**Background**

Drivers of radio-controlled racing cars need a fast, strong RC servo motor for steering. It is a position servo of standard size that turns an arm to the angle set by the receiver. The arm pulls the steering link. We expect to sell 3,000 a year.

**Goals**

- Stall torque of 1.9 N m and no-load speed of 615 degrees a second, both at 7.4 V.
- Hold a steady 3 kg link pull at 18.5 mm radius. Shorter link radii are wanted for tuning.
- Commanded travel of at least 50 degrees each side of neutral. After a crash or a fault, the arm must not pass 100 degrees either way.
- No more than 1 degree of play at the arm.
- Mass of 66 g, with arm.
- 100 hours of racing without work on the motor.
- Works cost of 55 euros or less.

**Constraints**

- The body drops into a chassis opening of 41 x 21 mm.
- It is fixed at four points on 49 x 10 mm, through rubber grommets that need 4.5 mm holes.
- Length over the mounting ears is at most 60 mm. Depth below the ears is at most 32 mm, and height from base to top of arm at most 51 mm.
- Drivers also fit their own arms, so the output has the 23-tooth spline, 5.9 mm across, with an M3 centre thread.
- Supply is 6.0 to 8.4 V from the receiver, at no more than 3.5 A.
- The lead ends in a keyed three-pole plug at 2.54 mm pitch, with the supply in the middle.
- Cars run on wet and dusty tracks. The servo sees spray and grit, but isn't submerged.
- It must open with a screwdriver for gear changes.

**Design reasoning**

**1. What the arm asks for**

At 18.5 mm radius, 1.9 N m is a link pull of 1.9 / 0.0185 = 103 N. The steady load is 3 x 9.81 x 0.0185 = 0.54 N m. Stall sizes teeth and bearings, and the steady load sizes the heat path.

**2. A brushless motor, and the one ratio that suits it**

A brushed motor would fit, but its brushes wear under constant reversing, and its heat arises in the rotor. I choose a brushless inner-rotor motor, whose wound stator sits in the housing. A bought frameless kit (2.51 mN m/A, 3,800 rpm/V) costs less than winding our own at 3,000 a year.

- Torque at 3.5 A, with 80% gear efficiency assumed, needs at least 1.9 / (0.00251 x 3.5 x 0.8) = 270:1.
- Speed at 7.4 V allows at most 7.4 x 3,800 / 102.5 rpm = 274:1.

Meshes of 47/10, 47/12, 47/12 and 34/9 give 272:1.

**3. Four meshes folded onto two pins**

Three meshes would be simpler. With the last at 34/9, the other two must each give 8.5:1. At module 0.3 and ten teeth that is a wheel of about 25 mm, too wide for a 21 mm opening.

Four meshes in a row put the output 37 mm from the motor, which with the end radii makes about 54 mm. So I fold the train: the first and third gears turn separately on one pin, and the second gear's pin stands almost on the motor's axis. Motor and output are then 19.3 mm apart.

The second pin stands on a tower of the gear deck that bridges the motor pinion. The second wheel has a hollow hub that reaches over this tower and carries its pinion up to the third wheel.

**4. Teeth that grow stronger toward the arm**

The last mesh carries 1.9 / 0.0085 = 224 N at stall, so it has module 0.5 and a 3.8 mm output face. The others have module 0.3 and wheel faces of 1, 1.5 and 2 mm.

- First wheel: brass, on a 42CrMo4 pinion.
- Second wheel: phosphor bronze.
- Second pinion, third wheel, third pinion and output gear: case-hardened 16MnCr5.

A hob can't run out against a wheel, so each compound gear is a wheel and a pinion, hobbed apart and pressed together on the pinion's shortened teeth. The teeth carry the torque, so the press can be light.

The pins are bought 2 mm hardened rollers, held at both ends. They slide into their seats with 0.01 mm of play, because a pressed middle pin would keep the first gear from being changed with a screwdriver. The middle pin stands on the motor's front face. The output mesh alone bends the middle one to about 238 x 5.25 x 4.7 / 9.95 / 0.785 = 750 MPa, and the third wheel's mesh adds about a tenth. Steel of 60 HRC yields above 1,500 MPa, so the pin holds.

**5. An output shaft held on both sides of its wheel**

Plain bushes are cheaper, but their wear shows as play at the arm. I use two ball bearings with centres 13.5 mm apart: a 686 above the wheel and an MR106 below. With a pull of 103 N at the arm's top face and a mesh force of 238 N:

- Upper: (103 x 24.35 + 238 x 7.05) / 13.5 = 310 N, against a static rating of 440 N.
- Lower: (103 x 10.85 + 238 x 6.45) / 13.5 = about 200 N, against 218 N.

Wheel and shaft are one metal-moulded piece, which gives the cored hollows without milling. Turning, hobbing, hardening and grinding finish it, and nickel protects it from spray.

A 2 mm spring pin under the wheel meets two blocks on the deck at 90 degrees each way. At 6 mm radius it takes 1.9 / 0.006 = 317 N. Half its double-shear rating is 1,410 N. Bending governs, since the blocks meet it 1.35 mm below the wheel: 317 x 1.35 / 0.68 = 630 MPa, where hardened spring steel bears over 1,000.

**6. Knowing the angle**

A magnetic sensor wouldn't wear, but it needs a magnet beside a steel shaft. A bought potentiometer reads the absolute angle cheaply, and its 220 degrees cover the 180 between stops. It hangs under the deck on the output axis. A small acetal coupler turns its shaft, grips both ends without backlash and lets the axes differ slightly. Three Hall switches in the motor time the windings.

**7. A case in three layers**

- **Upper case:** 6061 aluminium, milled and anodised. It holds the upper bearing, both pins and the mounting tabs. A die casting would still need all those bores machined, and 3,000 a year doesn't repay the die.
- **Middle case:** a 6063 extrusion, sawn and milled. Cost decides this, since the profile already has the motor cradle and screw bosses. The cradle stands 0.05 mm off the motor on two sides and takes its heat, up to 8.4 x 3.5 = 29 W in a short stall.
- **Bottom cover:** moulded PA6-GF30. Apart from the screws' clamping force it carries little load, so plastic saves mass and machining.

The 6061 gear deck lies between the upper two layers. It locates motor, pins, sensor and lower bearing in one milled piece. The middle case stops 0.05 mm short of the upper one, so the four long M2 screws clamp the deck and not the seam.

**8. Keeping spray out**

O-rings of 0.6 mm cord lie in 0.43 mm of depth at both seams, squeezed by 28%. They pass inside the four corner screws. The two middle screws stand inside the seal and have rings of their own. An O-ring seals the shaft above its bearing; a brass washer pushes it up a tapered lead-in as the case closes.

The lead's rubber grommet makes the base 42.1 mm long, more than the opening. It ends 4 mm above the base, so the servo goes in lead first, tilted by about 6 degrees.

**9. Board and wires**

One board lies between motor and cover, with an insulating film above it. It carries the controller and three half bridges, limits the current to 3.5 A and opens the bridges after a stall or when pulses stop. Three phase, five Hall and three sensor wires, 25 to 30 mm long, end in plugs. They are plugged in with the cover held 15 mm below the case, and fold in as it closes.

**10. An arm that can be reversed**

The arm is PA6-GF30 moulded round a brass hub, because plastic spline teeth would be the weak point. It has link holes at 7.5, 13 and 18.5 mm on both ends. With 23 teeth, turning it end for end shifts it by half a tooth, 7.8 degrees, which gives a finer neutral.

**Making**

- Milled: upper case, deck. Sawn extrusion, then milled: middle case.
- Injection moulded: cover, coupler, arm. Rubber moulded: grommet.
- Metal moulded, then finished as in section 5: output gear.
- Turned: motor housing and cap, seal washer, arm hub.
- Turned, broached and hobbed: motor pinion and gear wheels. The compound pinions are turned, hobbed and reamed.
- Etched and reflowed: the two boards. Die cut: the insulating film.
- Bought: motor kit, bearings, wave washer, pins, potentiometer, connectors, seals, screws.

**Assembly and service**

1. Build the motor. Press each wheel onto its pinion, and the stop pin into the output gear.
2. Press the lower bearing into the deck. Slide the first gear in sideways under the tower, screw on the motor, then drop in both pins.
3. Drop in the second gear, the output gear with its coupler, and the third gear. Grease them.
4. Press on the upper bearing, and add washer, O-ring and potentiometer.
5. Lower the deck into the middle case, lay in the seal and fit the upper case.
6. Plug in the wires, close the cover and tighten the screws crosswise.
7. Calibrate, then fit the arm.

To change gears, take off the arm and the four long screws, and lift the upper case. The output gear, its upper bearing and the third gear lift out together, then the second gear. Last, the middle pin lifts out by hand, and the first gear slides sideways from under the tower. The spare output gear is sold with its stop pin and upper bearing pressed on.

**Check against the brief**

- Stall torque: 1.91 N m calculated, under 1% in hand on an assumed gear efficiency. To be tested. If it falls short, the motor and its plug must be ones that bear more current, since the speed leaves no room for a higher ratio or torque constant. The bridges step the voltage down at stall, so the supply current can still stay within 3.5 A.
- Speed: 619 degrees a second before friction, which leaves under 1%. To be tested. Four meshes and the shaft's O-ring will take more than that, so the controller switches the windings earlier at high speed; how much earlier, and what current it costs, is to be found in the same test.
- Steady 3 kg: needs about 1 A. Temperature to be tested.
- Travel: met, 62 degrees commanded each way and stops at 90. Whether the stops survive a crash is to be tested.
- Play: about 0.6 degrees estimated, of which the middle pin's sliding seat adds up to 0.01 / 8.5 rad = 0.07 degrees. To be tested, new and after 100 hours, since the last two pinions' bores are reamed before hardening and may move, and a loose pin can turn and wear its aluminium seats.
- Mass: missed. The case with all that is fixed in it and the five turning groups add up to 50 + 14.5 + 1.4 + 2.7 + 2.8 + 2.8 = 74 g, 12% over. Metal round the gears and motor is the price. At least 8 g, and what the larger bearings add, must come out of the metal parts; magnesium, a third lighter, would save only about 24 / 3 = 8 g on the two aluminium cases, if it stands the spray. Or will the buyer take 74 g and the bearings' extra?
- Opening and fixing points: met, with a 40.5 x 20.5 mm body and 4.5 mm holes on 49 x 10 mm. The 42.1 mm base passes the 41 mm when tilted by 6°: it takes up 4 / sin 6° = 38 mm as the grommet goes through, and the body then takes 40.5 / cos 6° = 40.7 mm.
- Envelope: met, 54.2 mm over the ears, 28.5 mm below them and 45.6 mm high.
- Spline, centre thread and plug: met, with 23 teeth 5.9 mm across, M3 to 6.1 mm deep, and a keyed three-pole plug at 2.54 mm with the supply in the middle.
- Supply range and current limit: to be tested. On a low supply the gate drivers lock out with the high side on, so the controller holds the low side off under 4.8 V.
- Spray and grit: to be tested.
- 100 hours: to be tested. The motor has no brushes; the brass and bronze gears, the shaft's O-ring and the potentiometer's track are the main parts that wear.
- Gear changes with a screwdriver: met. The middle pin has 2.01 - 2.00 = 0.01 mm of play in the deck, so it lifts out by hand after the third gear. The first wheel reaches 0.6 mm under the tower and has room to slide 1 mm sideways, so it comes out too.
- Cost: not costed. The extruded sleeve, moulded cover, bought motor kit, standard pins and potentiometer serve it.
- Shorter link radii: provided, with a limit. A full stall on the 13 mm hole puts about 230 N on the lower bearing, over its rating. On the 7.5 mm hole both bearings are over. A ball stud standing more than about 3 mm above the arm also uses up the lower bearing's margin at the outer hole. Both bearings need higher static ratings: at the 7.5 mm hole (253 x 24.35 + 238 x 7.05) / 13.5 = 581 N above and (253 x 10.85 + 238 x 6.45) / 13.5 = 317 N below, and more with a stud. Which sizes fit the case has to be worked out, and they add mass.

The model below still has the 686, the MR106 and the 74 g. Release waits for the bearings, the speed, the other open tests and the costing, and for 66 g or the buyer's consent to more.

design.py (build123d, millimetres) builds the pieces and their assembly, and ends with product, the parts list, where each made piece names the folder of its shop programs. Its other words: bodies: what moves as one, the first standing still; joins: how the copies of a body hold; joints: a tree, each at 0 in the pose drawn; stops: copies that meet at the end of a range; couples: gears, screws, belts and cables; cables: drawn only; order: each copy with the way it comes from, and how far; show: about six seconds of the product at work; stands: false if it is held, hung or bolted down; mounted: what a wall, door or bench holds; part_of: the larger machine; yearly: how many are made in a year; spec: the ratings, loads, sizes and flows of such a product; drives: what moves each axis; tools: tool points with their payload. Part 1 of 2:

FILE: design.py
"""Standard-size brushless servo for radio-controlled cars, with a straight horn."""

import math
from collections import namedtuple
from functools import cache

from build123d import *


# ---- Case. Names that end in _Z are heights above the cover's underside.
CASE_L, CASE_W, CASE_R = 40.5, 20.5, 1.7
COVER_Z, SEAM_Z = 4.0, 23.6  # the two seams
TAB_Z, TAB_T = 28.5, 2.5
SHOULDER_Z, HOOD_Z, BOSS_Z = 34.4, 37.4, 38.8
TAB_SPAN, TAB_R = 54.2, 1.2
MOUNT_X, MOUNT_Y, MOUNT_D = 49, 10, 4.5  # standard servo mounting pattern
MOUNT_SLOT, SLOT_LIP_R = 2.9, 0.4
HOOD_W, SHOULDER_R = 19.8, 0.8
NOSE_X, NOSE_R = -16.1, 0.8  # foot of the 45 degree nose
BOSS_D, BOSS_FOOT_R, BOSS_WELL_D, BOSS_WELL_DEEP = 13.2, 0.5, 11.4, 0.2
EDGE, HOOD_EDGE, SEAM_EDGE = 0.2, 0.3, 0.15  # chamfers
RIPPLE_RADII, RIPPLE_W, RIPPLE_H = (8.9, 11.2, 13.5), 1.2, 0.2  # raised arcs round the boss
RIPPLE_GAP, RIPPLE_SPAN, RIPPLE_X = 4, 18, -2.6
LABEL_X, LABEL_L, LABEL_W, LABEL_R, LABEL_DEEP = -7.8, 9, 17.8, 1.1, 0.15  # recess for the label
SCREW_X, SCREW_Y = 18.2, 8.2
MID_SCREW_X, MID_SCREW_Y = 3.5, 7.6
SCREW_SEAT_Z, SCREW_ROOM = 1.6, 4.3
PAD_X, KEEL_W, LUG_T = -1.9, 16, 0.9  # the cover's full-width pad, its narrower keel, and the lugs
DRAFT = 1

# ---- Inside of the case
RIM_L, RIM_W, RIM_CORNER, RIM_R = 38, 18, 5, 3  # eight-sided outline of deck, seats and seals
SEAT_PLAY = 0.03
SEAM_GAP = 0.05  # the middle case stops short of the upper one, so that the case screws clamp the deck between them
MIDDLE_TOP_Z = SEAM_Z - SEAM_GAP
DECK_UNDER_Z, DECK_Z, DECK_RIM_Z, DECK_RIM_T = 21.5, 23.0, 24.4, 1
GEAR_ROOM_Z, GEAR_ROOM_INSET, OUTPUT_ROOM_Z = 32.7, 0.4, 30.6  # the gears' ends run against the room's roof
THRUST_D, RELIEF_Z = 4.4, 33.0
POCKET_X, POCKET_L, POCKET_W, POCKET_R, POCKET_Z = -5.5, 13.6, 6.2, 2.2, 36.2  # in the roof, each side of the pins' seats
GEAR_GAP = 0.3  # between tooth tips and the case
SLEEVE_INSET, SLEEVE_R = 0.1, 0.5
CRADLE_L, CRADLE_PLAY = 9, 0.05
MID_BOSS_D, BEAD_X, BEAD_D = 3.8, 13.2, 2
FLOOR_T, LEDGE_Z, LEDGE_INSET, WELL_INSET = 1.0, 3.2, 0.9, 1.7
TONGUE_H, TONGUE_INSET, TONGUES = 0.8, 0.2, ((-2.2, 4), (8.8, 4.4))  # (x, length)
SEAL_CORD, SEAL_W, SEAL_DEEP = 0.6, 0.8, 0.43
SCREW_SEAL_CORD, SCREW_GLAND_D, SCREW_GLAND_DEEP = 0.5, 3.3, 0.38  # the two middle screws stand inside the seam's seal
M2, M2_CLEAR, M2_THREAD = 2, 2.2, 4
M16, M16_CLEAR = 1.6, 1.8
M3, M3_CLEAR, M3_THREAD = 3, 3.2, 6.1
CASE_SCREW_L, MID_SCREW_L, DECK_SCREW_L, POT_SCREW_L, HORN_SCREW_L = 25, 6, 4, 4, 6
PAN_HEADS = {M16: (3.2, 1.3), M2: (4, 1.6), M3: (5.6, 2.4)}  # ISO 7045: across, high
LOW_HEAD = (3.5, 0.8)  # JCIS 10-70 type 3, M2

# ---- Gear train: 47/10 x 47/12 x 47/12 x 34/9 = 272 to 1
Gear = namedtuple("Gear", "module teeth shift tip_d backlash angle", defaults=[0.01, 20])  # backlash comes off each gear's teeth
MOTOR_PINION = Gear(0.3, 10, 0.4, 3.8, 0.02)
FIRST_WHEEL = Gear(0.3, 47, -0.4, 14.45, 0.02)
FIRST_PINION = Gear(0.3, 12, 0.4, 4.4)
SECOND_WHEEL = Gear(0.3, 47, -0.4, 14.45)
SECOND_PINION = Gear(0.3, 12, 0.4, 4.4)
THIRD_WHEEL = Gear(0.3, 47, -0.4, 14.45)
THIRD_PINION = Gear(0.5, 9, 0.4, 5.8)
OUTPUT_WHEEL = Gear(0.5, 34, -0.4, 17.6)
SPLINE = Gear(0.24, 23, 0, 5.9, 0, 30)
SPLINE_COAT = 0.02  # the shaft's teeth are thinner by their nickel
PRESS, PLAY, GLUE_PLAY, END_PLAY, MOULD_PLAY = 0.015, 0.04, 0.02, 0.05, 0.1
SEAT_GRIP, JOURNAL_GRIP, SLIP = 0.01, 0.006, 0.005  # N7, k5 and g5
FINE_LEAD_IN, LEAD_IN, BORE_LEAD_IN, ROOT_R = 0.15, 0.2, 0.3, 0.4


def centres(pinion, wheel):
    return wheel.module * (pinion.teeth + wheel.teeth) / 2


OUTPUT_X = 9
MIDDLE_X = OUTPUT_X - centres(THIRD_PINION, OUTPUT_WHEEL)
SECOND_X = MIDDLE_X - centres(SECOND_PINION, THIRD_WHEEL)
MOTOR_X = MIDDLE_X - centres(MOTOR_PINION, FIRST_WHEEL)
PIN_D, MIDDLE_PIN_L, SECOND_PIN_L = 2, 13.8, 9.8
PIN_SEAT, PIN_BORE, FAST_BORE = 2.01, 2.02, 2.03  # close where play would show at the horn, freer in the fast first gear
PIN_TOP_Z = DECK_UNDER_Z + MIDDLE_PIN_L
SECOND_PIN_Z = PIN_TOP_Z - SECOND_PIN_L
PAD_D, FIRST_Z, SECOND_Z = 3.4, 23.2, 27.2  # the first gear runs on a pad of the deck, the second on its tower
FIRST_FACE, FIRST_L, FIRST_STUB_D = 1.0, 2.9, 3.8
SECOND_WHEEL_Z, SECOND_FACE, SECOND_L, SECOND_STUB, SECOND_STUB_D = 24.5, 1.5, 5.4, 2.6, 3.8
CUP_D, CUP_H, CUP_BORE, CUP_DEEP, CUP_NECK_D = 9.4, 3.9, 7.8, 2.9, 6.4  # the second wheel's tall hub
THIRD_Z = FIRST_Z + FIRST_L + END_PLAY
THIRD_FACE, THIRD_L, THIRD_STUB_D = 2.0, 6.45, 4.9
SPACER_D, SPACER_L = 3, 0.2  # lifts the third pinion's teeth clear of the second wheel
TOWER_D, TOWER_FLAT, PINION_ROOM_D, PINION_ROOM_Z, WHEEL_SLOT_W = 7.2, 2.2, 5.2, 24.5, 2

# ---- Output shaft. At 1.9 N m, with the link in the outer hole, the upper bearing takes 310 N at most (C0 440 N) and the lower 200 N (C0 218 N).
OUTPUT_Z, OUTPUT_FACE, TOOTH_END = 26.4, 3.8, 0.5  # the teeth's lower ends are chamfered, 0.4 clear of the first pinion
HOLLOW_R, HOLLOW_W, HOLLOW_DEEP, HOLLOW_ANGLE = 5.1, 2.4, 2.2, 250  # cored out under the wheel
SHANK_D, SHANK_R = 6.6, 0.5  # the bearings' shoulders; the third wheel drops past it
CORED_D, CORED_Z = 2.2, 29.0  # below the thread, so that the hub sinters evenly
UPPER_BEARING, UPPER_BEARING_Z = (6, 13, 3.5), 33.0  # open 686 (ISO 618/6): bore, outside, width
LOWER_BEARING, LOWER_BEARING_Z = (6, 10, 2.5), 20.0  # MR106
JOURNAL_D, FOOT_D, LAND_D = UPPER_BEARING[0] + JOURNAL_GRIP, LOWER_BEARING[0] - SLIP, 5.98  # the O-ring runs on the land
LAND_Z = UPPER_BEARING_Z + UPPER_BEARING[2]
LAND_TOP_Z, SPLINE_Z, SHAFT_TOP_Z, SPLINE_NECK_D, SPLINE_LEAD_IN = 38.7, 39.9, 42.5, 4.9, 0.4
RING_RELIEF_D, RING_RELIEF = 11, 0.2  # keeps the case off the upper bearing's inner ring
WASHER_D, WASHER_BORE, WASHER_T = 7.2, 6.05, 0.6  # holds the O-ring up in its gland
GLAND_D, GLAND_L, GLAND_MOUTH_D, GLAND_ANGLE, SHAFT_SEAL_CORD, SHAFT_HOLE_D = 7.3, 1.0, 7.9, 30, 0.8, 6.2
STOP_R, STOP_PIN_Z, STOP_PIN_L, STOP_PIN_WALL, TRAVEL = 6, 24.2, 6, 0.4, 90
STOP_L, STOP_W, STOP_Y, STOP_Z, DECK_CORNER_R = 3, 3, 6.9, 25.9, 1.5  # the deck's two stops
DECK_BOSS_D, DECK_BOSS_Z = 12.4, 19.0  # holds the lower bearing

# ---- Position sensor
POT_D, POT_H, POT_PILOT_D, POT_PILOT_H = 12, 5, 9, 0.8
POT_SCREW_R, POT_EAR_W, POT_EAR_T = 7.7, 3.2, 1.2
POT_SHAFT_D, COUPLER_Z, COUPLER_L, COUPLER_ROOM_D = 3, 20.1, 4.2, 3.4
KEY_T, KEY_H, KEY_L, KEY_SLIT, BLADE_T, FORK_DEEP = 1.5, 1.1, 2, 0.3, 1, 1.6
KEY_GRIP = 0.04  # key and fork spring by this much, so the sensor follows without backlash
KEY_OFFSET = 0.25  # key and blade lie off the axis, so neither goes in half a turn out
GATE_FLAT = 1.1  # from the coupler's axis; keeps what is left of its gate clear of the output gear
POT_TAG_X, POT_TAG_PITCH, POT_TAG_W, POT_TAG_T, POT_TAG_L = -4.6, 1.6, 0.8, 0.3, 1.2

# ---- Motor
MOTOR_D, MOTOR_L, MOTOR_FRONT_T, MOTOR_SCREW_Y = 17, 17, 2.5, 5.5
MOTOR_Z = DECK_UNDER_Z - MOTOR_L
PILOT_D, PILOT_H = 6.5, 0.8
STATOR_D, STATOR_BORE, YOKE_T, STACK_H, STACK_L, SLOTS = 15.2, 7, 0.9, 4.8, 8, 6  # STACK_H above the motor's rear
TOOTH_W, SHOE_T, SLOT_MOUTH = 1.7, 0.5, 0.8
COIL_W, COIL_R, COIL_DEEP, END_TURN = 3.9, 5.15, 2.1, 1.3
COIL_ROOM_D = 14.2
MAGNET_D, MAGNET_H, ROTOR_HUB_D, ROTOR_SHAFT_D, ROTOR_FLAT = 6.6, 3.2, 2.1, 1.5, 0.55
PRELOAD_D, PRELOAD_BORE, PRELOAD_H = 5.5, 4.1, 0.15  # wave washer under the rear bearing's flange, at its working height
MOTOR_BEARING, FLANGE_D, FLANGE_T = (1.5, 4, 2), 5, 0.6  # F681X
MOTOR_SEAT_D = MOTOR_BEARING[1] - SEAT_GRIP
CAP_SEAT_D = MOTOR_BEARING[1] + SLIP  # the rear bearing slides, so that the wave washer preloads both
CAP_D, CAP_T, CAP_BOSS_D, CAP_BOSS_H, CAP_STEP_D, HALL_H = 15.8, 1.0, 6, 2.2, 6.9, 1.4
NOTCH_W, NOTCH_H = 4, 6.4  # the leads' way out, and the keyway that times the stator to the Hall board
LUG_R, LUG_L = 8.3, 1.5  # the stator's key, and the reach of the Hall board's tongue
HALL_D, HALL_BORE, BOARD_T, BOARD_CORNER_R = 14.8, 6.1, 0.8, 0.5
HALL_PAD_X, HALL_PAD_PITCH = 5, 1.15
PINION_Z, PINION_L = 22.5, 1.8
SHEET_D, SHEET_T = 16.6, 0.25

# ---- Control board, its connectors, and the lead
BOARD_INSET = 1.1
BOARD_NOTCH_D = 2.4
Connector = namedtuple("Connector", "poles pitch width thick deep head at")  # deep and head lie along the way in; at: the socket's rear
MOTOR_CONNECTOR = Connector(3, 1.5, 8.3, 2, 6.1, 1.3, (-0.3, 0))  # Molex Pico-Lock, entered from +x
HALL_CONNECTOR = Connector(5, 0.8, 6.2, 2, 2.9, 1, (10.7, 5.3))  # JST SUR, entered from above
POT_CONNECTOR = Connector(3, 0.8, 4.6, 2, 2.9, 1, (10.7, -5.3))  # JST SUR, entered from above
SOCKET_WALL, PLUG_KEY, PLUG_GRIP = 0.3, 0.4, 0.02
PHASE_D, SIGNAL_D, LEAD_D = 0.8, 0.4, 1.2
LEAD_PADS, LEAD_HOLE = [(12.6, y) for y in (-2, 0, 2)], 0.9
LEAD_Z = 2.15  # low enough that the servo tilts lead first into a chassis opening of 41 x 21
GROMMET_W, GROMMET_LIP, GROMMET_EAR, GROMMET_NOSE = 5.6, 0.8, 1.4, 1.6
GROMMET_OVER_W, GROMMET_OVER_H = 0.5, 0.45  # its waist over the notch: squeezed by about 15%
PLUG_L, PLUG_W, PLUG_T, PLUG_PITCH, PLUG_AT = 14, 7.8, 2.6, 2.54, (11, 23)  # three-pole receiver plug

# ---- Horn
HORN_L, HORN_W, HORN_T, HORN_Z, HORN_EDGE, HORN_ANGLE = 43.6, 12, 2.5, 43.1, 0.3, -65
HORN_HOLE_D, HORN_HOLE_RADII = 1.5, (7.5, 13, 18.5)
HUB_D, HUB_NECK_D, HUB_WELL_D = 11.2, 7, 5.9
HUB_SEAT_Z = 43.2  # under the screw's head
HUB_COLLAR_D, HUB_COLLAR_T = 9, 1.1  # anchors the hub in the horn
HUB_NOTCHES, HUB_NOTCH_D, HUB_NOTCH_R = 12, 1.5, 4.45  # in the collar; they carry the torque into the horn
HUB_BORE, CHIP_ROOM_D, CHIP_ROOM_L = 5.2, 6.1, 0.4

ON_FLOOR = (Align.CENTER, Align.CENTER, Align.MIN)
HANGING = (Align.CENTER, Align.CENTER, Align.MAX)
CORNERS = [(sx * SCREW_X, sy * SCREW_Y) for sx in (-1, 1) for sy in (-1, 1)]
MID_SCREWS = [(MID_SCREW_X, sy * MID_SCREW_Y) for sy in (-1, 1)]
MOTOR_SCREWS = [(MOTOR_X, sy * MOTOR_SCREW_Y) for sy in (-1, 1)]
POT_SCREWS = [(OUTPUT_X + sx * POT_SCREW_R, 0) for sx in (-1, 1)]
MOUNTS = [(sx * MOUNT_X / 2, sy * MOUNT_Y / 2) for sx in (-1, 1) for sy in (-1, 1)]
HALL_PADS = [(HALL_PAD_X, (k - HALL_CONNECTOR.poles // 2) * HALL_PAD_PITCH) for k in range(HALL_CONNECTOR.poles)]
WALL_X = RIM_L / 2 - LEDGE_INSET  # inside of the cover's end wall


# ---------------------------------------------------------------- outlines

def polar(r, degrees):
    return r * math.cos(math.radians(degrees)), r * math.sin(math.radians(degrees))


def sharp_corners(shape):
    """The vertices of an outline at which its edges don't run on smoothly."""
    def way(edge, point):
        return edge.tangent_at(0 if (edge @ 0 - point).length < 1e-4 else 1)

    found = []
    for vertex in shape.vertices():
        point = Vector(vertex)
        ways = [way(e, point) for e in shape.edges() if min((e @ t - point).length for t in (0, 1)) < 1e-4]
        if len(ways) == 2 and abs(ways[0].dot(ways[1])) < 0.99:
            found.append(vertex)
    return found


def at_height(part, z):
    """The edges of a part that lie level at z."""
    return [e for e in part.edges() if all(abs((e @ t).Z - z) < 1e-4 for t in (0, 0.5, 1))]


def rim(grow=0):
    """The eight-sided outline that passes inside the corner screws."""
    x, y = RIM_L / 2 + grow, RIM_W / 2 + grow
    c = RIM_CORNER + grow * (2 - math.sqrt(2))
    with BuildSketch() as outline:
        Polygon((x, c - y), (x, y - c), (x - c, y), (c - x, y), (-x, y - c), (-x, c - y), (c - x, -y), (x - c, -y), align=None)
        fillet(outline.vertices(), RIM_R + grow)
    return outline.sketch


def tab_outline():
    with BuildSketch() as outline:
        RectangleRounded(TAB_SPAN, CASE_W, TAB_R)
        with Locations(*MOUNTS):
            Circle(MOUNT_D / 2, mode=Mode.SUBTRACT)
        with Locations(*[(math.copysign(TAB_SPAN / 2, x), y) for x, y in MOUNTS]):
            Rectangle(TAB_SPAN - MOUNT_X, MOUNT_SLOT, mode=Mode.SUBTRACT)
        fillet(sharp_corners(outline.sketch), SLOT_LIP_R)
    return outline.sketch


def hood_outline():
    with BuildSketch() as outline:
        with Locations((OUTPUT_X, 0)):
            Circle(HOOD_W / 2)
            Rectangle(OUTPUT_X - NOSE_X + 2, HOOD_W, align=(Align.MAX, Align.CENTER))
    return outline.sketch


def ripple_outline():
    with BuildSketch() as outline:
        with Locations((OUTPUT_X, 0)):
            for radius in sorted(RIPPLE_RADII, reverse=True):
                Circle(radius)
                Circle(radius - RIPPLE_W, mode=Mode.SUBTRACT)
            Rectangle(CASE_L, RIPPLE_GAP, align=(Align.MAX, Align.CENTER), mode=Mode.SUBTRACT)
        with BuildSketch(mode=Mode.INTERSECT):
            with Locations((OUTPUT_X, 0)):
                Circle(RIPPLE_SPAN / 2)
                Rectangle(OUTPUT_X - RIPPLE_X, RIPPLE_SPAN, align=(Align.MAX, Align.CENTER))
    return outline.sketch


def roof_pockets():
    with BuildSketch() as outline:
        with Locations(*[(POCKET_X, side * (THRUST_D + POCKET_W) / 2) for side in (-1, 1)]):
            RectangleRounded(POCKET_L, POCKET_W, POCKET_R)
    return outline.sketch


def deck_stops():
    """Two blocks whose faces the stop pin meets at the ends of the travel."""
    with BuildSketch() as outline:
        with Locations(*[(OUTPUT_X - (PIN_D + STOP_L) / 2, side * STOP_Y) for side in (-1, 1)]):
            Rectangle(STOP_L, STOP_W)
    return outline.sketch


def deck_tower():
    with BuildSketch() as outline:
        with Locations((SECOND_X, 0)):
            Circle(TOWER_D / 2)
        with Locations((SECOND_X + TOWER_FLAT, 0)):
            Rectangle(TOWER_D, TOWER_D, align=(Align.MIN, Align.CENTER), mode=Mode.SUBTRACT)
    return outline.sketch


def deck_floor():
    """The tray inside the deck's rim, less the stops."""
    inside = RIM_W / 2 - DECK_RIM_T
    with BuildSketch() as outline:
        add(rim(-DECK_RIM_T))
        add(deck_stops(), mode=Mode.SUBTRACT)
        fillet([v for v in sharp_corners(outline.sketch) if abs(abs(v.Y) - inside) < 1e-4], DECK_CORNER_R)
    return outline.sketch


def deck_boss():
    """Round the lower bearing, with two arms for the potentiometer's screws."""
    with BuildSketch() as outline:
        with Locations((OUTPUT_X, 0)):
            Circle(DECK_BOSS_D / 2)
            SlotCenterToCenter(2 * POT_SCREW_R, POT_EAR_W)
        fillet(sharp_corners(outline.sketch), DECK_CORNER_R)
    return outline.sketch


def pinion_room():
    """Under the tower: room for the motor pinion, and a slot for the first wheel's rim."""
    with BuildSketch() as outline:
        with Locations((MOTOR_X, 0)):
            Circle(PINION_ROOM_D / 2)
        with Locations((MIDDLE_X - FIRST_WHEEL.tip_d / 2 - GEAR_GAP + WHEEL_SLOT_W / 2, 0)):
            SlotCenterToCenter(TOWER_D - 2 * LEAD_IN, WHEEL_SLOT_W, rotation=90)
    return outline.sketch


def sleeve_void():
    """The hollow of the middle case's extrusion: motor cradle, screw bosses, and two beads under the deck."""
    with BuildSketch() as outline:
        add(rim(-SLEEVE_INSET))
        with Locations((MOTOR_X, 0)):
            Rectangle(CRADLE_L, CASE_W, mode=Mode.SUBTRACT)
            Circle(MOTOR_D / 2 + CRADLE_PLAY)
        for side in (-1, 1):
            with Locations((MID_SCREW_X, side * (MID_SCREW_Y + MID_BOSS_D / 2))):
                SlotCenterToCenter(MID_BOSS_D, MID_BOSS_D, rotation=90, mode=Mode.SUBTRACT)
            with Locations((BEAD_X, side * (RIM_W / 2 - SLEEVE_INSET))):
                Circle(BEAD_D / 2, mode=Mode.SUBTRACT)
        fillet(sharp_corners(outline.sketch), SLEEVE_R)
    return outline.sketch


def root_d(gear):
    return gear.module * (gear.teeth - 2.5 + 2 * gear.shift)


def toothed(gear, tip_d=None, bore=None, tight=0):
    """An involute gear's outline with round roots and a tooth on +X; tip_d and bore cut the teeth short."""
    angle, pitch_r, step = math.radians(gear.angle), gear.module * gear.teeth / 2, 360 / gear.teeth
    base_r, low, high = pitch_r * math.cos(angle), (bore or root_d(gear)) / 2, (tip_d or gear.tip_d) / 2
    foot = low if bore else max(low + 0.4 * gear.module, base_r)
    thick = gear.module * (math.pi / 2 + 2 * gear.shift * math.tan(angle)) - gear.backlash - tight

    def half(r):
        slope = math.acos(min(base_r / r, 1))
        return math.degrees(thick / 2 / pitch_r + math.tan(angle) - angle - math.tan(slope) + slope)

    radii = [foot + (high - foot) * share for share in (0, 0.25, 0.6, 1)]
    edges = []
    for at in (k * step for k in range(gear.teeth)):
        edges += [Edge.make_spline([Vector(polar(r, at + side * half(r))) for r in radii]) for side in (-1, 1)]
        edges.append(Edge.make_three_point_arc(*(polar(high, at + k * half(high)) for k in (-1, 0, 1))))
        edges.append(Edge.make_three_point_arc(polar(foot, at + half(foot)), polar(low, at + step / 2), polar(foot, at + step - half(foot))))
    face = Face(Wire.combine(edges)[0])
    return face if face.normal_at().Z > 0 else -face


def socket_bore(pinion):
    """The drilled hole from which a wheel's toothed socket is broached."""
    return round((root_d(pinion) + pinion.module) * 20) / 20


def socket(pinion, stub_d):
    """The toothed hole of a wheel, tight on its pinion's shortened teeth."""
    return toothed(pinion, stub_d - PRESS, socket_bore(pinion), tight=0.01)


def spline_socket():
    """Clear of the spline's tips and roots, and without play on its plated flanks; the screw draws it home."""
    return toothed(SPLINE, SPLINE.tip_d + 2 * PLAY, HUB_BORE)


def flatted_hole():
    """The motor pinion's D-shaped hole: the flat drives it and retaining compound holds it, so no press loads its thin hub or the bearings."""
    with BuildSketch() as outline:
        Circle((ROTOR_SHAFT_D + GLUE_PLAY) / 2)
        with Locations((ROTOR_FLAT + GLUE_PLAY / 2, 0)):
            Rectangle(1, 2, align=(Align.MIN, Align.CENTER), mode=Mode.SUBTRACT)
    return outline.sketch


def turned(*points):
    """A half section through (diameter, z) points, to revolve about Z."""
    with BuildSketch(Plane.XZ) as section:
        Polygon(*[(d / 2, z) for d, z in points], align=None)
    return section.sketch.faces()[0]


def lead_in(d, size, way=1):
    """The chamfer at the mouth of a bore that runs up from z = 0, or down if way is -1."""
    return Solid.make_cone(d / 2 + size, d / 4, d / 4 + size, Plane((0, 0, 0), z_dir=(0, 0, way)))


def lifted(sketch, z):
    return Pos(0, 0, z) * sketch


# ---------------------------------------------------------------- case

@cache
def make_upper_case():
    """Gear housing with the mounting tabs; z = 0 at its seam."""
    tab, shoulder, hood, boss = (z - SEAM_Z for z in (TAB_Z + TAB_T, SHOULDER_Z, HOOD_Z, BOSS_Z))
    with BuildPart() as crown:
        extrude(lifted(hood_outline(), tab), hood - tab)
        chamfer(at_height(crown.part, hood), HOOD_EDGE)
        nose = Plane((NOSE_X, 0, shoulder), x_dir=(0, 1, 0), z_dir=(1, 0, 1))
        with BuildSketch(nose) as slope:
            Rectangle(HOOD_W, CASE_L, align=(Align.CENTER, Align.MAX))
            fillet(slope.vertices().group_by(Axis.Y)[-1], NOSE_R)
        extrude(amount=CASE_L, both=True, mode=Mode.INTERSECT)
    with BuildPart() as case:
        with BuildSketch():
            RectangleRounded(CASE_L, CASE_W, CASE_R)
        extrude(amount=tab - TAB_T)
        chamfer(at_height(case.part, 0), SEAM_EDGE)
        extrude(lifted(tab_outline(), tab - TAB_T), TAB_T)
        chamfer(at_height(case.part, tab), EDGE)
        with BuildSketch(Plane.XY.offset(tab)):
            RectangleRounded(CASE_L, HOOD_W, SHOULDER_R)
        extrude(amount=shoulder - tab)
        chamfer(at_height(case.part, shoulder), EDGE)
        add(crown.part)
        with Locations((OUTPUT_X, 0, hood)):
            Cylinder(BOSS_D / 2, boss - hood, align=ON_FLOOR)
        chamfer(at_height(case.part, boss), HOOD_EDGE)
        fillet([e for e in at_height(case.part, hood) if e.is_closed], BOSS_FOOT_R)
        with Locations((OUTPUT_X, 0, boss)):
            Cylinder(BOSS_WELL_D / 2, BOSS_WELL_DEEP, align=HANGING, mode=Mode.SUBTRACT)
        extrude(lifted(ripple_outline(), hood), RIPPLE_H)
        with BuildSketch(Plane.XY.offset(hood)):
            with Locations((LABEL_X, 0)):
                RectangleRounded(LABEL_L, LABEL_W, LABEL_R)
        extrude(amount=-LABEL_DEEP, mode=Mode.SUBTRACT)

        # Seat for the deck, and the room for the gears
        extrude(rim(SEAT_PLAY), DECK_RIM_Z - SEAM_Z, mode=Mode.SUBTRACT)
        extrude(rim(-GEAR_ROOM_INSET), GEAR_ROOM_Z - SEAM_Z, mode=Mode.SUBTRACT)
        with Locations((OUTPUT_X, 0)):
            Cylinder(RIM_W / 2, OUTPUT_ROOM_Z - SEAM_Z, align=ON_FLOOR, mode=Mode.SUBTRACT)
        with BuildSketch():
            with Locations((MIDDLE_X, 0)):
                Circle(THIRD_WHEEL.tip_d / 2 + GEAR_GAP)
                Circle(THRUST_D / 2 - LEAD_IN, mode=Mode.SUBTRACT)
        extrude(amount=RELIEF_Z - SEAM_Z, mode=Mode.SUBTRACT)
        extrude(roof_pockets(), POCKET_Z - SEAM_Z, mode=Mode.SUBTRACT)

        # Bearing seat, O-ring gland with its lead-in, pin seats and screw holes
        roof, seat, gland = (z - SEAM_Z for z in (GEAR_ROOM_Z, LAND_Z + END_PLAY, LAND_Z + WASHER_T + GLAND_L))
        cone = (GLAND_MOUTH_D - GLAND_D) / 2 / math.tan(math.radians(GLAND_ANGLE))
        with Locations((OUTPUT_X, 0)):
            for d, deep in ((UPPER_BEARING[1] + SLIP, seat), (RING_RELIEF_D, seat + RING_RELIEF), (GLAND_D, gland), (SHAFT_HOLE_D, boss)):
                Cylinder(d / 2, deep, align=ON_FLOOR, mode=Mode.SUBTRACT)
        with Locations((OUTPUT_X, 0, seat + RING_RELIEF)):
            Cone(GLAND_MOUTH_D / 2, GLAND_D / 2, cone, align=ON_FLOOR, mode=Mode.SUBTRACT)
        with Locations((MIDDLE_X, 0), (SECOND_X, 0)):
            Cylinder(PIN_SEAT / 2, PIN_TOP_Z + END_PLAY - SEAM_Z, align=ON_FLOOR, mode=Mode.SUBTRACT)
        with Locations((OUTPUT_X, 0, roof)):
            add(lead_in(UPPER_BEARING[1], 2 * BORE_LEAD_IN), mode=Mode.SUBTRACT)
        with Locations((MIDDLE_X, 0, roof), (SECOND_X, 0, roof)):
            add(lead_in(PIN_D, BORE_LEAD_IN), mode=Mode.SUBTRACT)
        with Locations(*CORNERS):
            Cylinder(M2 / 2, M2_THREAD, align=ON_FLOOR, mode=Mode.SUBTRACT)
    return case.part


@cache
def make_middle_case():
    """Extruded sleeve that carries the motor's heat away; z = 0 at its lower seam."""
    high = MIDDLE_TOP_Z - COVER_Z
    with BuildPart() as case:
        with BuildSketch():
            RectangleRounded(CASE_L, CASE_W, CASE_R)
        extrude(amount=high)
        chamfer(at_height(case.part, 0) + at_height(case.part, high), SEAM_EDGE)
        extrude(sleeve_void(), high, mode=Mode.SUBTRACT)
        extrude(lifted(rim(SEAT_PLAY), high), DECK_UNDER_Z - MIDDLE_TOP_Z, mode=Mode.SUBTRACT)
        extrude(lifted(rim(SEAL_W), high), SEAM_GAP - SEAL_DEEP, mode=Mode.SUBTRACT)
        with Locations(*CORNERS):
            Cylinder(M2_CLEAR / 2, high, align=ON_FLOOR, mode=Mode.SUBTRACT)
        with Locations(*MID_SCREWS):
            Cylinder(M2 / 2, M2_THREAD + 0.5, align=ON_FLOOR, mode=Mode.SUBTRACT)
    return case.part


@cache
def make_bottom_cover():
    """Moulded cover: a pad under the motor, a keel under the board, and lugs beside the screw heads."""
    corner_x = SCREW_X - SCREW_ROOM / 2
    with BuildPart() as cover:
        with BuildSketch(Plane.XY.offset(COVER_Z)):
            RectangleRounded(CASE_L, CASE_W, CASE_R)
        extrude(amount=-COVER_Z, taper=DRAFT)
        with BuildSketch(Plane.XY.offset(SCREW_SEAT_Z)):
            for side in (-1, 1):
                for x0, x1 in ((PAD_X, MID_SCREW_X - SCREW_ROOM / 2 - LUG_T), (MID_SCREW_X + SCREW_ROOM / 2 + LUG_T, corner_x - LUG_T)):
                    with Locations(((x0 + x1) / 2, side * (KEEL_W / 2 + 2))):
                        RectangleRounded(x1 - x0, 4, 0.4)
                with Locations((MID_SCREW_X, side * (MID_SCREW_Y + 2))):
                    SlotCenterToCenter(4, SCREW_ROOM, rotation=90)
            with Locations(*[(x + math.copysign(2, x), y + math.copysign(2, y)) for x, y in CORNERS]):
                RectangleRounded(SCREW_ROOM + 4, SCREW_ROOM + 4, SCREW_ROOM / 2)
        extrude(amount=-SCREW_SEAT_Z, taper=-DRAFT, mode=Mode.SUBTRACT)

        # Ledge for the board, the well under it, seal groove and locating tongues
        extrude(lifted(rim(-LEDGE_INSET), LEDGE_Z), COVER_Z - LEDGE_Z, mode=Mode.SUBTRACT)
        with BuildSketch(Plane.XY.offset(LEDGE_Z)) as well:
            add(rim(-WELL_INSET))
            with Locations(*MID_SCREWS):
                Circle(SCREW_ROOM / 2 + LUG_T, mode=Mode.SUBTRACT)
            fillet(sharp_corners(well.sketch_local), 0.6)
        extrude(amount=FLOOR_T - LEDGE_Z, taper=DRAFT, mode=Mode.SUBTRACT)
        fillet(at_height(cover.part, FLOOR_T), ROOT_R)
        with BuildSketch(Plane.XY.offset(COVER_Z)):
            add(rim(SEAL_W))
            add(rim(), mode=Mode.SUBTRACT)
        extrude(amount=-SEAL_DEEP, mode=Mode.SUBTRACT)
        tongue_t = LEDGE_INSET - TONGUE_INSET
        for x, length in TONGUES:
            with Locations(*[(x, side * (RIM_W / 2 - LEDGE_INSET + tongue_t / 2), COVER_Z) for side in (-1, 1)]):
                Box(length, tongue_t, TONGUE_H, align=ON_FLOOR)
        with Locations(*CORNERS, *MID_SCREWS):
            Cylinder(M2_CLEAR / 2, COVER_Z, align=ON_FLOOR, mode=Mode.SUBTRACT)
        with Locations(*MID_SCREWS):
            Cylinder(SCREW_GLAND_D / 2, SCREW_SEAT_Z + SCREW_GLAND_DEEP, align=ON_FLOOR, mode=Mode.SUBTRACT)

        # Notch for the grommet, and behind it room for its ears
        with BuildSketch(Plane.XY.offset(FLOOR_T)):
            with Locations((WALL_X, 0)):
                Rectangle(2 * (CASE_L / 2 - WALL_X) + 1, GROMMET_W)
                Rectangle(3 * GROMMET_LIP, GROMMET_W + 2 * (GROMMET_LIP + LEAD_IN), align=(Align.MAX, Align.CENTER))
        extrude(amount=COVER_Z, taper=-DRAFT, mode=Mode.SUBTRACT)
    return cover.part


@cache
def make_gear_deck():
    """Tray between the cases that carries motor, sensor, gear pins, stops and the lower bearing; z = 0 at its underside"""
    floor, top, pad, stops, tower, room, seat, boss = (
        z - DECK_UNDER_Z for z in (DECK_Z, DECK_RIM_Z, FIRST_Z, STOP_Z, SECOND_Z, PINION_ROOM_Z, LOWER_BEARING_Z, DECK_BOSS_Z))
    with BuildPart() as deck:
        extrude(rim(), top)
        chamfer(at_height(deck.part, top), LEAD_IN)
        chamfer(at_height(deck.part, 0), BORE_LEAD_IN)
        extrude(lifted(deck_floor(), floor), top - floor, mode=Mode.SUBTRACT)
        extrude(deck_stops(), stops)
        extrude(deck_boss(), boss)

        # The tower bridges the motor pinion and is open toward the first wheel
        extrude(deck_tower(), tower)
        extrude(pinion_room(), room, mode=Mode.SUBTRACT)
        with Locations((MOTOR_X, 0)):
            Cylinder((PILOT_D + PLAY / 2) / 2, PILOT_H + 2 * END_PLAY, align=ON_FLOOR, mode=Mode.SUBTRACT)
            add(lead_in(PILOT_D, BORE_LEAD_IN), mode=Mode.SUBTRACT)
        with Locations(*MOTOR_SCREWS):
            Cylinder(M16_CLEAR / 2, floor, align=ON_FLOOR, mode=Mode.SUBTRACT)

        # Both pins slide in and lift out by hand; the middle one stands on the motor's front, the second on the floor of its seat
        with Locations((MIDDLE_X, 0)):
            Cylinder(PAD_D / 2, pad, align=ON_FLOOR)
            Cylinder(PIN_SEAT / 2, pad, align=ON_FLOOR, mode=Mode.SUBTRACT)
        with Locations((SECOND_X, 0, SECOND_PIN_Z - DECK_UNDER_Z)):
            Cylinder(PIN_SEAT / 2, SECOND_PIN_L, align=ON_FLOOR, mode=Mode.SUBTRACT)
        with Locations((MIDDLE_X, 0, pad), (SECOND_X, 0, tower)):
            add(lead_in(PIN_D, FINE_LEAD_IN, -1), mode=Mode.SUBTRACT)

        # The lower bearing goes in from above, the potentiometer's pilot from below
        with Locations((OUTPUT_X, 0, floor)):
            Cylinder((LOWER_BEARING[1] - SEAT_GRIP) / 2, floor - seat, align=HANGING, mode=Mode.SUBTRACT)
            add(lead_in(LOWER_BEARING[1], BORE_LEAD_IN, -1), mode=Mode.SUBTRACT)
        with Locations((OUTPUT_X, 0, boss)):
            Cylinder((POT_PILOT_D + PLAY) / 2, floor - boss, align=ON_FLOOR, mode=Mode.SUBTRACT)
            add(lead_in(POT_PILOT_D, BORE_LEAD_IN), mode=Mode.SUBTRACT)
        with Locations(*[(x, y, boss) for x, y in POT_SCREWS]):
            Cylinder(M16 / 2, floor - boss, align=ON_FLOOR, mode=Mode.SUBTRACT)
    return deck.part


@cache
def make_grommet():
    """Seals and grips the flat lead when the middle case squeezes it into the cover's notch; x = 0 at the wall's inner face"""
    wall, high = CASE_L / 2 - WALL_X, COVER_Z - FLOOR_T
    behind, before = (Align.MAX, Align.CENTER, Align.MIN), (Align.MIN, Align.CENTER, Align.MAX)
    with BuildPart() as grommet:
        with Locations((wall / 2, 0, FLOOR_T + high / 2)):
            Box(wall, GROMMET_W + GROMMET_OVER_W, high + GROMMET_OVER_H)
        with Locations((LEDGE_INSET + SEAL_W / 2, 0, COVER_Z - SEAL_DEEP)):
            Box(SEAL_W, 2 * GROMMET_W, high, align=ON_FLOOR, mode=Mode.SUBTRACT)  # the seam's seal crosses here
        with Locations(*[(0, side * (GROMMET_W / 2 + GROMMET_LIP - GROMMET_EAR / 2), FLOOR_T) for side in (-1, 1)]):
            Box(GROMMET_LIP, GROMMET_EAR, LEDGE_Z - FLOOR_T - MOULD_PLAY, align=behind)
        with Locations((wall, 0, COVER_Z)):
            Box(GROMMET_LIP, GROMMET_W + 2 * GROMMET_LIP, high + GROMMET_LIP, align=before)
        lead = Plane((wall, 0, LEAD_Z), x_dir=(0, 1, 0), z_dir=(1, 0, 0))
        with BuildSketch(lead):
            SlotCenterToCenter(2 * LEAD_D, LEAD_D + 2)
        extrude(amount=GROMMET_NOSE, taper=4)
        with BuildSketch(lead):
            with GridLocations(LEAD_D, 0, len(LEAD_PADS), 1):
                Circle((LEAD_D + 0.1) / 2)
        extrude(amount=wall + GROMMET_NOSE, both=True, mode=Mode.SUBTRACT)
    return grommet.part


# ---------------------------------------------------------------- gears

def compound_pinion(gear, length, stub, stub_d, bore, stub_on_top=False):
    """A pinion whose teeth are turned down, and chamfered, over the length of the stub that its wheel is pressed onto."""
    profile = [(0, 0), (stub_d - 2 * LEAD_IN, 0), (stub_d, LEAD_IN), (stub_d, stub), (2 * gear.tip_d, stub), (2 * gear.tip_d, length), (0, length)]
    with BuildPart() as pinion:
        extrude(toothed(gear), length)
        revolve(turned(*[(d, length - z if stub_on_top else z) for d, z in profile]), mode=Mode.INTERSECT)
        # Too small to grind, so the bore is reamed to size before any hardening and not lapped after it
        Cylinder(bore / 2, length, align=ON_FLOOR, mode=Mode.SUBTRACT)
        add(lead_in(PIN_D, FINE_LEAD_IN), mode=Mode.SUBTRACT)
        with Locations((0, 0, length)):
            add(lead_in(PIN_D, FINE_LEAD_IN, -1), mode=Mode.SUBTRACT)
    return pinion.part


def plain_wheel(gear, face, pinion, stub_d, pinion_above):
    with BuildPart() as wheel:
        extrude(toothed(gear), face)
        extrude(socket(pinion, stub_d), face, mode=Mode.SUBTRACT)
        with Locations((0, 0, face if pinion_above else 0)):
            add(lead_in(socket_bore(pinion), FINE_LEAD_IN, -1 if pinion_above else 1), mode=Mode.SUBTRACT)
    return wheel.part


@cache
def make_motor_pinion():
    tip = MOTOR_PINION.tip_d
    with BuildPart() as pinion:
        extrude(toothed(MOTOR_PINION), PINION_L)
        revolve(turned((tip - 2 * LEAD_IN, PINION_L), (tip + 2 * LEAD_IN, PINION_L), (tip + 2 * LEAD_IN, PINION_L - 2 * LEAD_IN)), mode=Mode.SUBTRACT)
        extrude(flatted_hole(), PINION_L, mode=Mode.SUBTRACT)
    return pinion.part


@cache
def make_first_wheel():
    return plain_wheel(FIRST_WHEEL, FIRST_FACE, FIRST_PINION, FIRST_STUB_D, pinion_above=True)


@cache
def make_first_pinion():
    return compound_pinion(FIRST_PINION, FIRST_L, FIRST_FACE, FIRST_STUB_D, FAST_BORE)


@cache
def make_second_wheel():
    """Its hollow hub stands over the deck's tower and lifts the pinion to the third wheel"""
    top = SECOND_Z + SECOND_STUB - SECOND_WHEEL_Z
    with BuildPart() as wheel:
        extrude(toothed(SECOND_WHEEL), SECOND_FACE)
        Cylinder(CUP_D / 2, CUP_H, align=ON_FLOOR)
        Cylinder(CUP_NECK_D / 2, top, align=ON_FLOOR)
        Cylinder(CUP_BORE / 2, CUP_DEEP, align=ON_FLOOR, mode=Mode.SUBTRACT)
        extrude(socket(SECOND_PINION, SECOND_STUB_D), top, mode=Mode.SUBTRACT)
        with Locations((0, 0, top)):
            add(lead_in(socket_bore(SECOND_PINION), FINE_LEAD_IN, -1), mode=Mode.SUBTRACT)
    return wheel.part


@cache
def make_second_pinion():
    return compound_pinion(SECOND_PINION, SECOND_L, SECOND_STUB, SECOND_STUB_D, PIN_BORE)


@cache
def make_third_wheel():
    """Case-hardened like its mate: the flanks bear 1,600 MPa at stall and 860 at the rated torque"""
    return plain_wheel(THIRD_WHEEL, THIRD_FACE, THIRD_PINION, THIRD_STUB_D, pinion_above=False)


@cache
def make_third_pinion():
    with BuildPart() as pinion:
        add(compound_pinion(THIRD_PINION, THIRD_L, THIRD_FACE, THIRD_STUB_D, PIN_BORE, stub_on_top=True))
        with BuildSketch():
            Circle(THIRD_PINION.tip_d)
            Circle(SPACER_D / 2, mode=Mode.SUBTRACT)
        extrude(amount=SPACER_L, mode=Mode.SUBTRACT)
    return pinion.part


def spline_end():
    """The spline with its lead-in, on the output gear."""
    low, top = SPLINE_Z - OUTPUT_Z, SHAFT_TOP_Z - OUTPUT_Z
    inner, outer = SPLINE.tip_d - 2 * SPLINE_LEAD_IN, SPLINE.tip_d + 2 * SPLINE_LEAD_IN
    with BuildPart() as spline:
        extrude(lifted(toothed(SPLINE, tight=SPLINE_COAT), low), top - low)
        revolve(turned((inner, top), (outer, top), (outer, top - 2 * SPLINE_LEAD_IN)), mode=Mode.SUBTRACT)
    return spline.part


def output_hollows():
    """What is cored from below in the output gear: the wheel's hollow, the coupler's room and the slot for its key."""
    foot, room = COUPLER_Z - OUTPUT_Z, COUPLER_Z + COUPLER_L + MOULD_PLAY - OUTPUT_Z
    with BuildPart() as hollows:
        with BuildSketch(Plane.XY.offset(HOLLOW_DEEP)):
            with BuildLine(mode=Mode.PRIVATE):
                path = CenterArc((0, 0), HOLLOW_R, 180 - HOLLOW_ANGLE / 2, HOLLOW_ANGLE)
            SlotArc(path, HOLLOW_W)
        extrude(amount=-HOLLOW_DEEP - TOOTH_END, taper=-DRAFT)
        revolve(turned((0, foot - TOOTH_END), (COUPLER_ROOM_D + 2 * LEAD_IN, foot - TOOTH_END), (COUPLER_ROOM_D + 2 * LEAD_IN, foot),
                       (COUPLER_ROOM_D + MOULD_PLAY, foot + LEAD_IN), (COUPLER_ROOM_D, room), (0, room)))
        with BuildSketch(Plane.XY.offset(room)):
            with Locations((0, KEY_OFFSET)):
                RectangleRounded(KEY_L + 2 * BORE_LEAD_IN, KEY_T, LEAD_IN)
        extrude(amount=KEY_H)
    return hollows.part


@cache
def make_output_gear():
    """Last wheel and output shaft in one, nickel-plated against spray; z = 0 under the wheel"""
    foot, lower, upper, land, neck, spline, top = (
        z - OUTPUT_Z for z in (COUPLER_Z, LOWER_BEARING_Z + LOWER_BEARING[2], UPPER_BEARING_Z, LAND_Z, LAND_TOP_Z, SPLINE_Z, SHAFT_TOP_Z))
    tip = OUTPUT_WHEEL.tip_d
    with BuildPart() as gear:
        extrude(toothed(OUTPUT_WHEEL), OUTPUT_FACE)
        for z, size in ((0, TOOTH_END), (OUTPUT_FACE, -LEAD_IN)):
            revolve(turned((tip - 2 * abs(size), z), (tip + 2 * abs(size), z), (tip + 2 * abs(size), z + 2 * size)), mode=Mode.SUBTRACT)
        revolve(turned((0, foot), (FOOT_D - 2 * BORE_LEAD_IN, foot), (FOOT_D, foot + BORE_LEAD_IN), (FOOT_D, lower), (SHANK_D, lower), (SHANK_D, upper),
                       (JOURNAL_D, upper), (JOURNAL_D, land), (LAND_D, land), (LAND_D, neck - BORE_LEAD_IN), (LAND_D - BORE_LEAD_IN, neck),
                       (SPLINE_NECK_D, neck), (SPLINE_NECK_D, spline), (0, spline)))
        fillet([e for z in (0, OUTPUT_FACE) for e in at_height(gear.part, z) if e.is_closed], SHANK_R)
        add(spline_end())
        add(output_hollows(), mode=Mode.SUBTRACT)
        with Locations((STOP_R, 0)):
            Cylinder(PIN_D / 2, OUTPUT_FACE, align=ON_FLOOR, mode=Mode.SUBTRACT)
        with Locations((0, 0, top)):
            Cylinder(M3 / 2, M3_THREAD, align=HANGING, mode=Mode.SUBTRACT)
            Cylinder(CORED_D / 2, SHAFT_TOP_Z - CORED_Z, align=HANGING, mode=Mode.SUBTRACT)
    return gear.part


@cache
def make_seal_washer():
    """Stands on the upper bearing's inner ring, and pushes the O-ring up the gland's lead-in as the case closes"""
    with BuildPart() as washer:
        Cylinder(WASHER_D / 2, WASHER_T, align=ON_FLOOR)
        Cylinder(WASHER_BORE / 2, WASHER_T, align=ON_FLOOR, mode=Mode.SUBTRACT)
    return washer.part


@cache
def make_sensor_coupler():
    """Oldham disc: a sprung fork for the potentiometer's blade, and across it a slit key for the output gear"""
    with BuildPart() as coupler:
        Cylinder(POT_SHAFT_D / 2, COUPLER_L, align=ON_FLOOR)
        with Locations((0, -GATE_FLAT)):
            Box(POT_SHAFT_D, POT_SHAFT_D, COUPLER_L, align=(Align.CENTER, Align.MAX, Align.MIN), mode=Mode.SUBTRACT)
        with Locations((0, KEY_OFFSET, COUPLER_L)):
            Box(KEY_L, KEY_T + KEY_GRIP, KEY_H, align=ON_FLOOR)
            chamfer(coupler.edges().filter_by(Axis.X).group_by(Axis.Z)[-1], FINE_LEAD_IN)
            Box(KEY_L, KEY_SLIT, KEY_H, align=ON_FLOOR, mode=Mode.SUBTRACT)
        with Locations((KEY_OFFSET, 0)):
            Box(BLADE_T - KEY_GRIP, 2 * POT_SHAFT_D, FORK_DEEP, align=ON_FLOOR, mode=Mode.SUBTRACT)
        chamfer(coupler.edges().filter_by(Axis.Y).group_by(Axis.Z)[0], FINE_LEAD_IN)
    return coupler.part


# ---------------------------------------------------------------- horn

def hub_blank():
    """The hub's outside, which the horn is moulded round; z = 0 at its underside."""
    flange, top = HORN_Z - SPLINE_Z, HORN_Z + HORN_T - SPLINE_Z
    with BuildPart() as hub:
        Cylinder(HUB_D / 2, flange, align=ON_FLOOR)
        chamfer(at_height(hub.part, 0), EDGE)
        Cylinder(HUB_NECK_D / 2, top, align=ON_FLOOR)
        with BuildSketch(Plane.XY.offset(flange + HORN_T / 2)):
            Circle(HUB_COLLAR_D / 2)
            with PolarLocations(HUB_NOTCH_R, HUB_NOTCHES):
                Circle(HUB_NOTCH_D / 2, mode=Mode.SUBTRACT)
        extrude(amount=HUB_COLLAR_T / 2, both=True)
    return hub.part


def spline_phase():
    """The hub's teeth against the horn's length, so that it sits on the shaft at the horn's angle."""
    return -HORN_ANGLE % (360 / SPLINE.teeth)


@cache
def make_horn_hub():
    deep, seat, top = (z - SPLINE_Z for z in (SHAFT_TOP_Z, HUB_SEAT_Z, HORN_Z + HORN_T))
    with BuildPart() as hub:
        add(hub_blank())
        extrude(Rot(0, 0, spline_phase()) * spline_socket(), deep, mode=Mode.SUBTRACT)
        add(lead_in(HUB_BORE, SPLINE_LEAD_IN + END_PLAY), mode=Mode.SUBTRACT)
        with Locations((0, 0, deep)):
            Cylinder(CHIP_ROOM_D / 2, CHIP_ROOM_L, align=HANGING, mode=Mode.SUBTRACT)
        revolve(turned((0, 0), (M3_CLEAR, 0), (M3_CLEAR, seat), (HUB_WELL_D, seat), (HUB_WELL_D, top - HOOD_EDGE),
                       (HUB_WELL_D + 2 * HOOD_EDGE, top), (0, top)), mode=Mode.SUBTRACT)
    return hub.part


@cache
def make_horn():
    with BuildPart() as horn:
        with BuildSketch():
            SlotOverall(HORN_L, HORN_W)
        extrude(amount=HORN_T, taper=DRAFT)
        fillet(at_height(horn.part, HORN_T), HORN_EDGE)
        with Locations(*[(side * r, 0) for r in HORN_HOLE_RADII for side in (-1, 1)]):
            Cylinder(HORN_HOLE_D / 2, HORN_T, align=ON_FLOOR, mode=Mode.SUBTRACT)
        add(lifted(hub_blank(), SPLINE_Z - HORN_Z), mode=Mode.SUBTRACT)
    return horn.part


# ---------------------------------------------------------------- motor; z = 0 at its rear

@cache
def make_motor_housing():
    """Turned cup that holds the stator and the front bearing"""
    front, stack, nose = MOTOR_L - MOTOR_FRONT_T, STACK_H + STACK_L, MOTOR_L + PILOT_H
    with BuildPart() as housing:
        revolve(turned((CAP_D, 0), (MOTOR_D - 2 * LEAD_IN, 0), (MOTOR_D, LEAD_IN), (MOTOR_D, MOTOR_L), (PILOT_D, MOTOR_L), (PILOT_D, nose), (MOTOR_SEAT_D, nose),
                       (MOTOR_SEAT_D, front), (COIL_ROOM_D, front), (COIL_ROOM_D, stack), (STATOR_D, stack), (STATOR_D, CAP_T), (CAP_D, CAP_T)))
        for d, z, size in ((CAP_D, 0, LEAD_IN), (STATOR_D, CAP_T, FINE_LEAD_IN), (MOTOR_BEARING[1], front, FINE_LEAD_IN)):
            with Locations((0, 0, z)):
                add(lead_in(d, size), mode=Mode.SUBTRACT)
        with Locations((MOTOR_D / 2, 0)):
            Box(4, NOTCH_W, NOTCH_H, align=ON_FLOOR, mode=Mode.SUBTRACT)
        with Locations(*[(0, y, front) for _, y in MOTOR_SCREWS]):
            Cylinder(M16 / 2, MOTOR_FRONT_T, align=ON_FLOOR, mode=Mode.SUBTRACT)
    return housing.part

@cache
def make_motor_cap():
    """End bell for the rear bearing and the Hall board; its pilot and the bearing's seat are cut in one chucking"""
    pilot = CAP_D - GLUE_PLAY
    with BuildPart() as cap:
        revolve(turned((CAP_SEAT_D, 0), (pilot, 0), (pilot, CAP_T - END_PLAY), (pilot - 2 * END_PLAY, CAP_T), (CAP_STEP_D, CAP_T), (CAP_STEP_D, HALL_H),
                       (CAP_BOSS_D, HALL_H), (CAP_BOSS_D, CAP_BOSS_H - FINE_LEAD_IN), (CAP_BOSS_D - 2 * FINE_LEAD_IN, CAP_BOSS_H), (CAP_SEAT_D, CAP_BOSS_H)))
        with Locations((0, 0, CAP_BOSS_H)):
            add(lead_in(MOTOR_BEARING[1], FINE_LEAD_IN, -1), mode=Mode.SUBTRACT)
    return cap.part


@cache
def make_stator_stack():
    """Its rear laminations have a lug behind one tooth, which keys it in the housing's notch"""
    with BuildPart() as stack:
        with BuildSketch(Plane.XY.offset(STACK_H)):
            Circle((STATOR_D - PLAY) / 2)
            Circle(STATOR_D / 2 - YOKE_T, mode=Mode.SUBTRACT)
            Circle(STATOR_BORE / 2 + SHOE_T)
            with PolarLocations(STATOR_BORE / 2, SLOTS):
                Rectangle((STATOR_D - STATOR_BORE - YOKE_T) / 2, TOOTH_W, align=(Align.MIN, Align.CENTER))
            with PolarLocations(STATOR_BORE / 2, SLOTS, start_angle=180 / SLOTS):
                Rectangle(4 * SHOE_T, SLOT_MOUTH, mode=Mode.SUBTRACT)
            Circle(STATOR_BORE / 2, mode=Mode.SUBTRACT)
        extrude(amount=STACK_L)
        with BuildSketch(Plane.XY.offset(STACK_H)):
            Rectangle(LUG_R, NOTCH_W - PLAY, align=(Align.MIN, Align.CENTER))
            Circle(LUG_R, mode=Mode.INTERSECT)
            Circle((STATOR_D - YOKE_T) / 2, mode=Mode.SUBTRACT)
        extrude(amount=LUG_L)
    return stack.part


@cache
def make_stator_coil():
    """One coil, on the tooth that points along +X."""
    with BuildPart() as coil:
        with BuildSketch(Plane.YZ.offset(COIL_R)):
            with Locations((0, STACK_H + STACK_L / 2)):
                RectangleRounded(COIL_W, STACK_L + 2 * END_TURN, 1)
                Rectangle(TOOTH_W, STACK_L, mode=Mode.SUBTRACT)
        extrude(amount=COIL_DEEP / 2, both=True)
    return coil.part


@cache
def make_rotor():
    """Four-pole magnet in its sleeve, on a shaft with a flat for the pinion."""
    rear, front = CAP_BOSS_H + FLANGE_T + PRELOAD_H, MOTOR_L - MOTOR_FRONT_T - FLANGE_T
    tip, stack = PINION_Z + PINION_L - MOTOR_Z, STACK_H + STACK_L
    with BuildPart() as rotor:
        revolve(turned((0, 0.4), (ROTOR_SHAFT_D, 0.4), (ROTOR_SHAFT_D, rear), (ROTOR_HUB_D, rear), (ROTOR_HUB_D, MAGNET_H), (MAGNET_D, MAGNET_H),
                       (MAGNET_D, stack), (ROTOR_HUB_D, stack), (ROTOR_HUB_D, front), (ROTOR_SHAFT_D, front), (ROTOR_SHAFT_D, tip), (0, tip)))
        chamfer(at_height(rotor.part, 0.4) + at_height(rotor.part, tip), BORE_LEAD_IN)
        with Locations((ROTOR_FLAT, 0, tip)):
            Box(1, 2, PINION_L, align=(Align.MIN, Align.CENTER, Align.MAX), mode=Mode.SUBTRACT)
    return rotor.part


@cache
def make_preload_washer():
    """Stands on the cap and pushes the rear bearing toward the rotor by its flange; drawn as a plain ring at its working height"""
    with BuildPart() as washer:
        Cylinder(PRELOAD_D / 2, PRELOAD_H, align=ON_FLOOR)
        Cylinder(PRELOAD_BORE / 2, PRELOAD_H, align=ON_FLOOR, mode=Mode.SUBTRACT)
    return washer.part


def hall_outline():
    with BuildSketch() as outline:
        Circle(HALL_D / 2)
        Rectangle(LUG_R, NOTCH_W - MOULD_PLAY, align=(Align.MIN, Align.CENTER))
        fillet(sharp_corners(outline.sketch), BOARD_CORNER_R)
        Circle(HALL_BORE / 2, mode=Mode.SUBTRACT)
    return outline.sketch


@cache
def make_hall_board():
    """Ring under the stator with the three Hall switches; its tongue lies in the same notch as the stator's lug"""
    with BuildPart() as board:
        extrude(hall_outline(), BOARD_T)
    return board.part


@cache
def make_insulating_sheet():
    """Self-adhesive film between the motor and the board's phase tracks"""
    with BuildPart() as sheet:
        Cylinder(SHEET_D / 2, SHEET_T, align=ON_FLOOR)
    return sheet.part


# ---------------------------------------------------------------- electrics

def board_outline():
    with BuildSketch() as outline:
        add(rim(-BOARD_INSET))
        with Locations(*[(x, y + math.copysign(1, y)) for x, y in MID_SCREWS]):
            SlotCenterToCenter(2, BOARD_NOTCH_D, rotation=90, mode=Mode.SUBTRACT)
    return outline.sketch


@cache
def make_control_board():
    """Controller and three-phase bridge; the two middle screws clamp it to the middle case"""
    with BuildPart() as board:
        extrude(board_outline(), BOARD_T)
        with Locations(*LEAD_PADS):
            Cylinder(LEAD_HOLE / 2, BOARD_T, align=ON_FLOOR, mode=Mode.SUBTRACT)
    return board.part


def plug_outline(connector, grow=0):
    """A plug's nose, keyed by its two cut corners."""
    with BuildSketch() as outline:
        Rectangle(connector.width - 2 * SOCKET_WALL + grow, connector.thick - 2 * SOCKET_WALL + grow)
        chamfer(outline.vertices().group_by(Axis.Y)[-1], PLUG_KEY)
    return outline.sketch


@cache
def make_board_socket(connector):
    """Its mouth looks along +Z; the contacts are left out"""
    with BuildPart() as socket_body:
        Box(connector.width, connector.thick, connector.deep, align=ON_FLOOR)
        extrude(lifted(plug_outline(connector), connector.head), connector.deep, mode=Mode.SUBTRACT)
    return socket_body.part


@cache
def make_board_plug(connector):
    """As it sits in its socket, which grips it."""
    with BuildPart() as plug:
        extrude(lifted(plug_outline(connector, PLUG_GRIP), connector.head), connector.deep - connector.head)
        chamfer(at_height(plug.part, connector.head), FINE_LEAD_IN)
        with Locations((0, 0, connector.deep)):
            Box(connector.width, connector.thick - SOCKET_WALL, connector.head, align=ON_FLOOR)
    return plug.part


@cache
def make_potentiometer_body():
    """z = 0 at the face that lies against the deck."""
    with BuildPart() as body:
        Cylinder(POT_D / 2, POT_H, align=HANGING)
        with BuildSketch():
            SlotCenterToCenter(2 * POT_SCREW_R, POT_EAR_W)
            with GridLocations(2 * POT_SCREW_R, 0, 2, 1):
                Circle(M16_CLEAR / 2, mode=Mode.SUBTRACT)
        extrude(amount=-POT_EAR_T)
        Cylinder(POT_PILOT_D / 2, POT_PILOT_H, align=ON_FLOOR)
        with Locations((POT_TAG_X, 0, -POT_H)):
            with GridLocations(0, POT_TAG_PITCH, 1, POT_CONNECTOR.poles):
                Box(POT_TAG_T, POT_TAG_W, POT_TAG_L, align=HANGING)
        with Locations((0, 0, POT_PILOT_H)):
            Cylinder((POT_SHAFT_D + PLAY) / 2, POT_H, align=HANGING, mode=Mode.SUBTRACT)
    return body.part
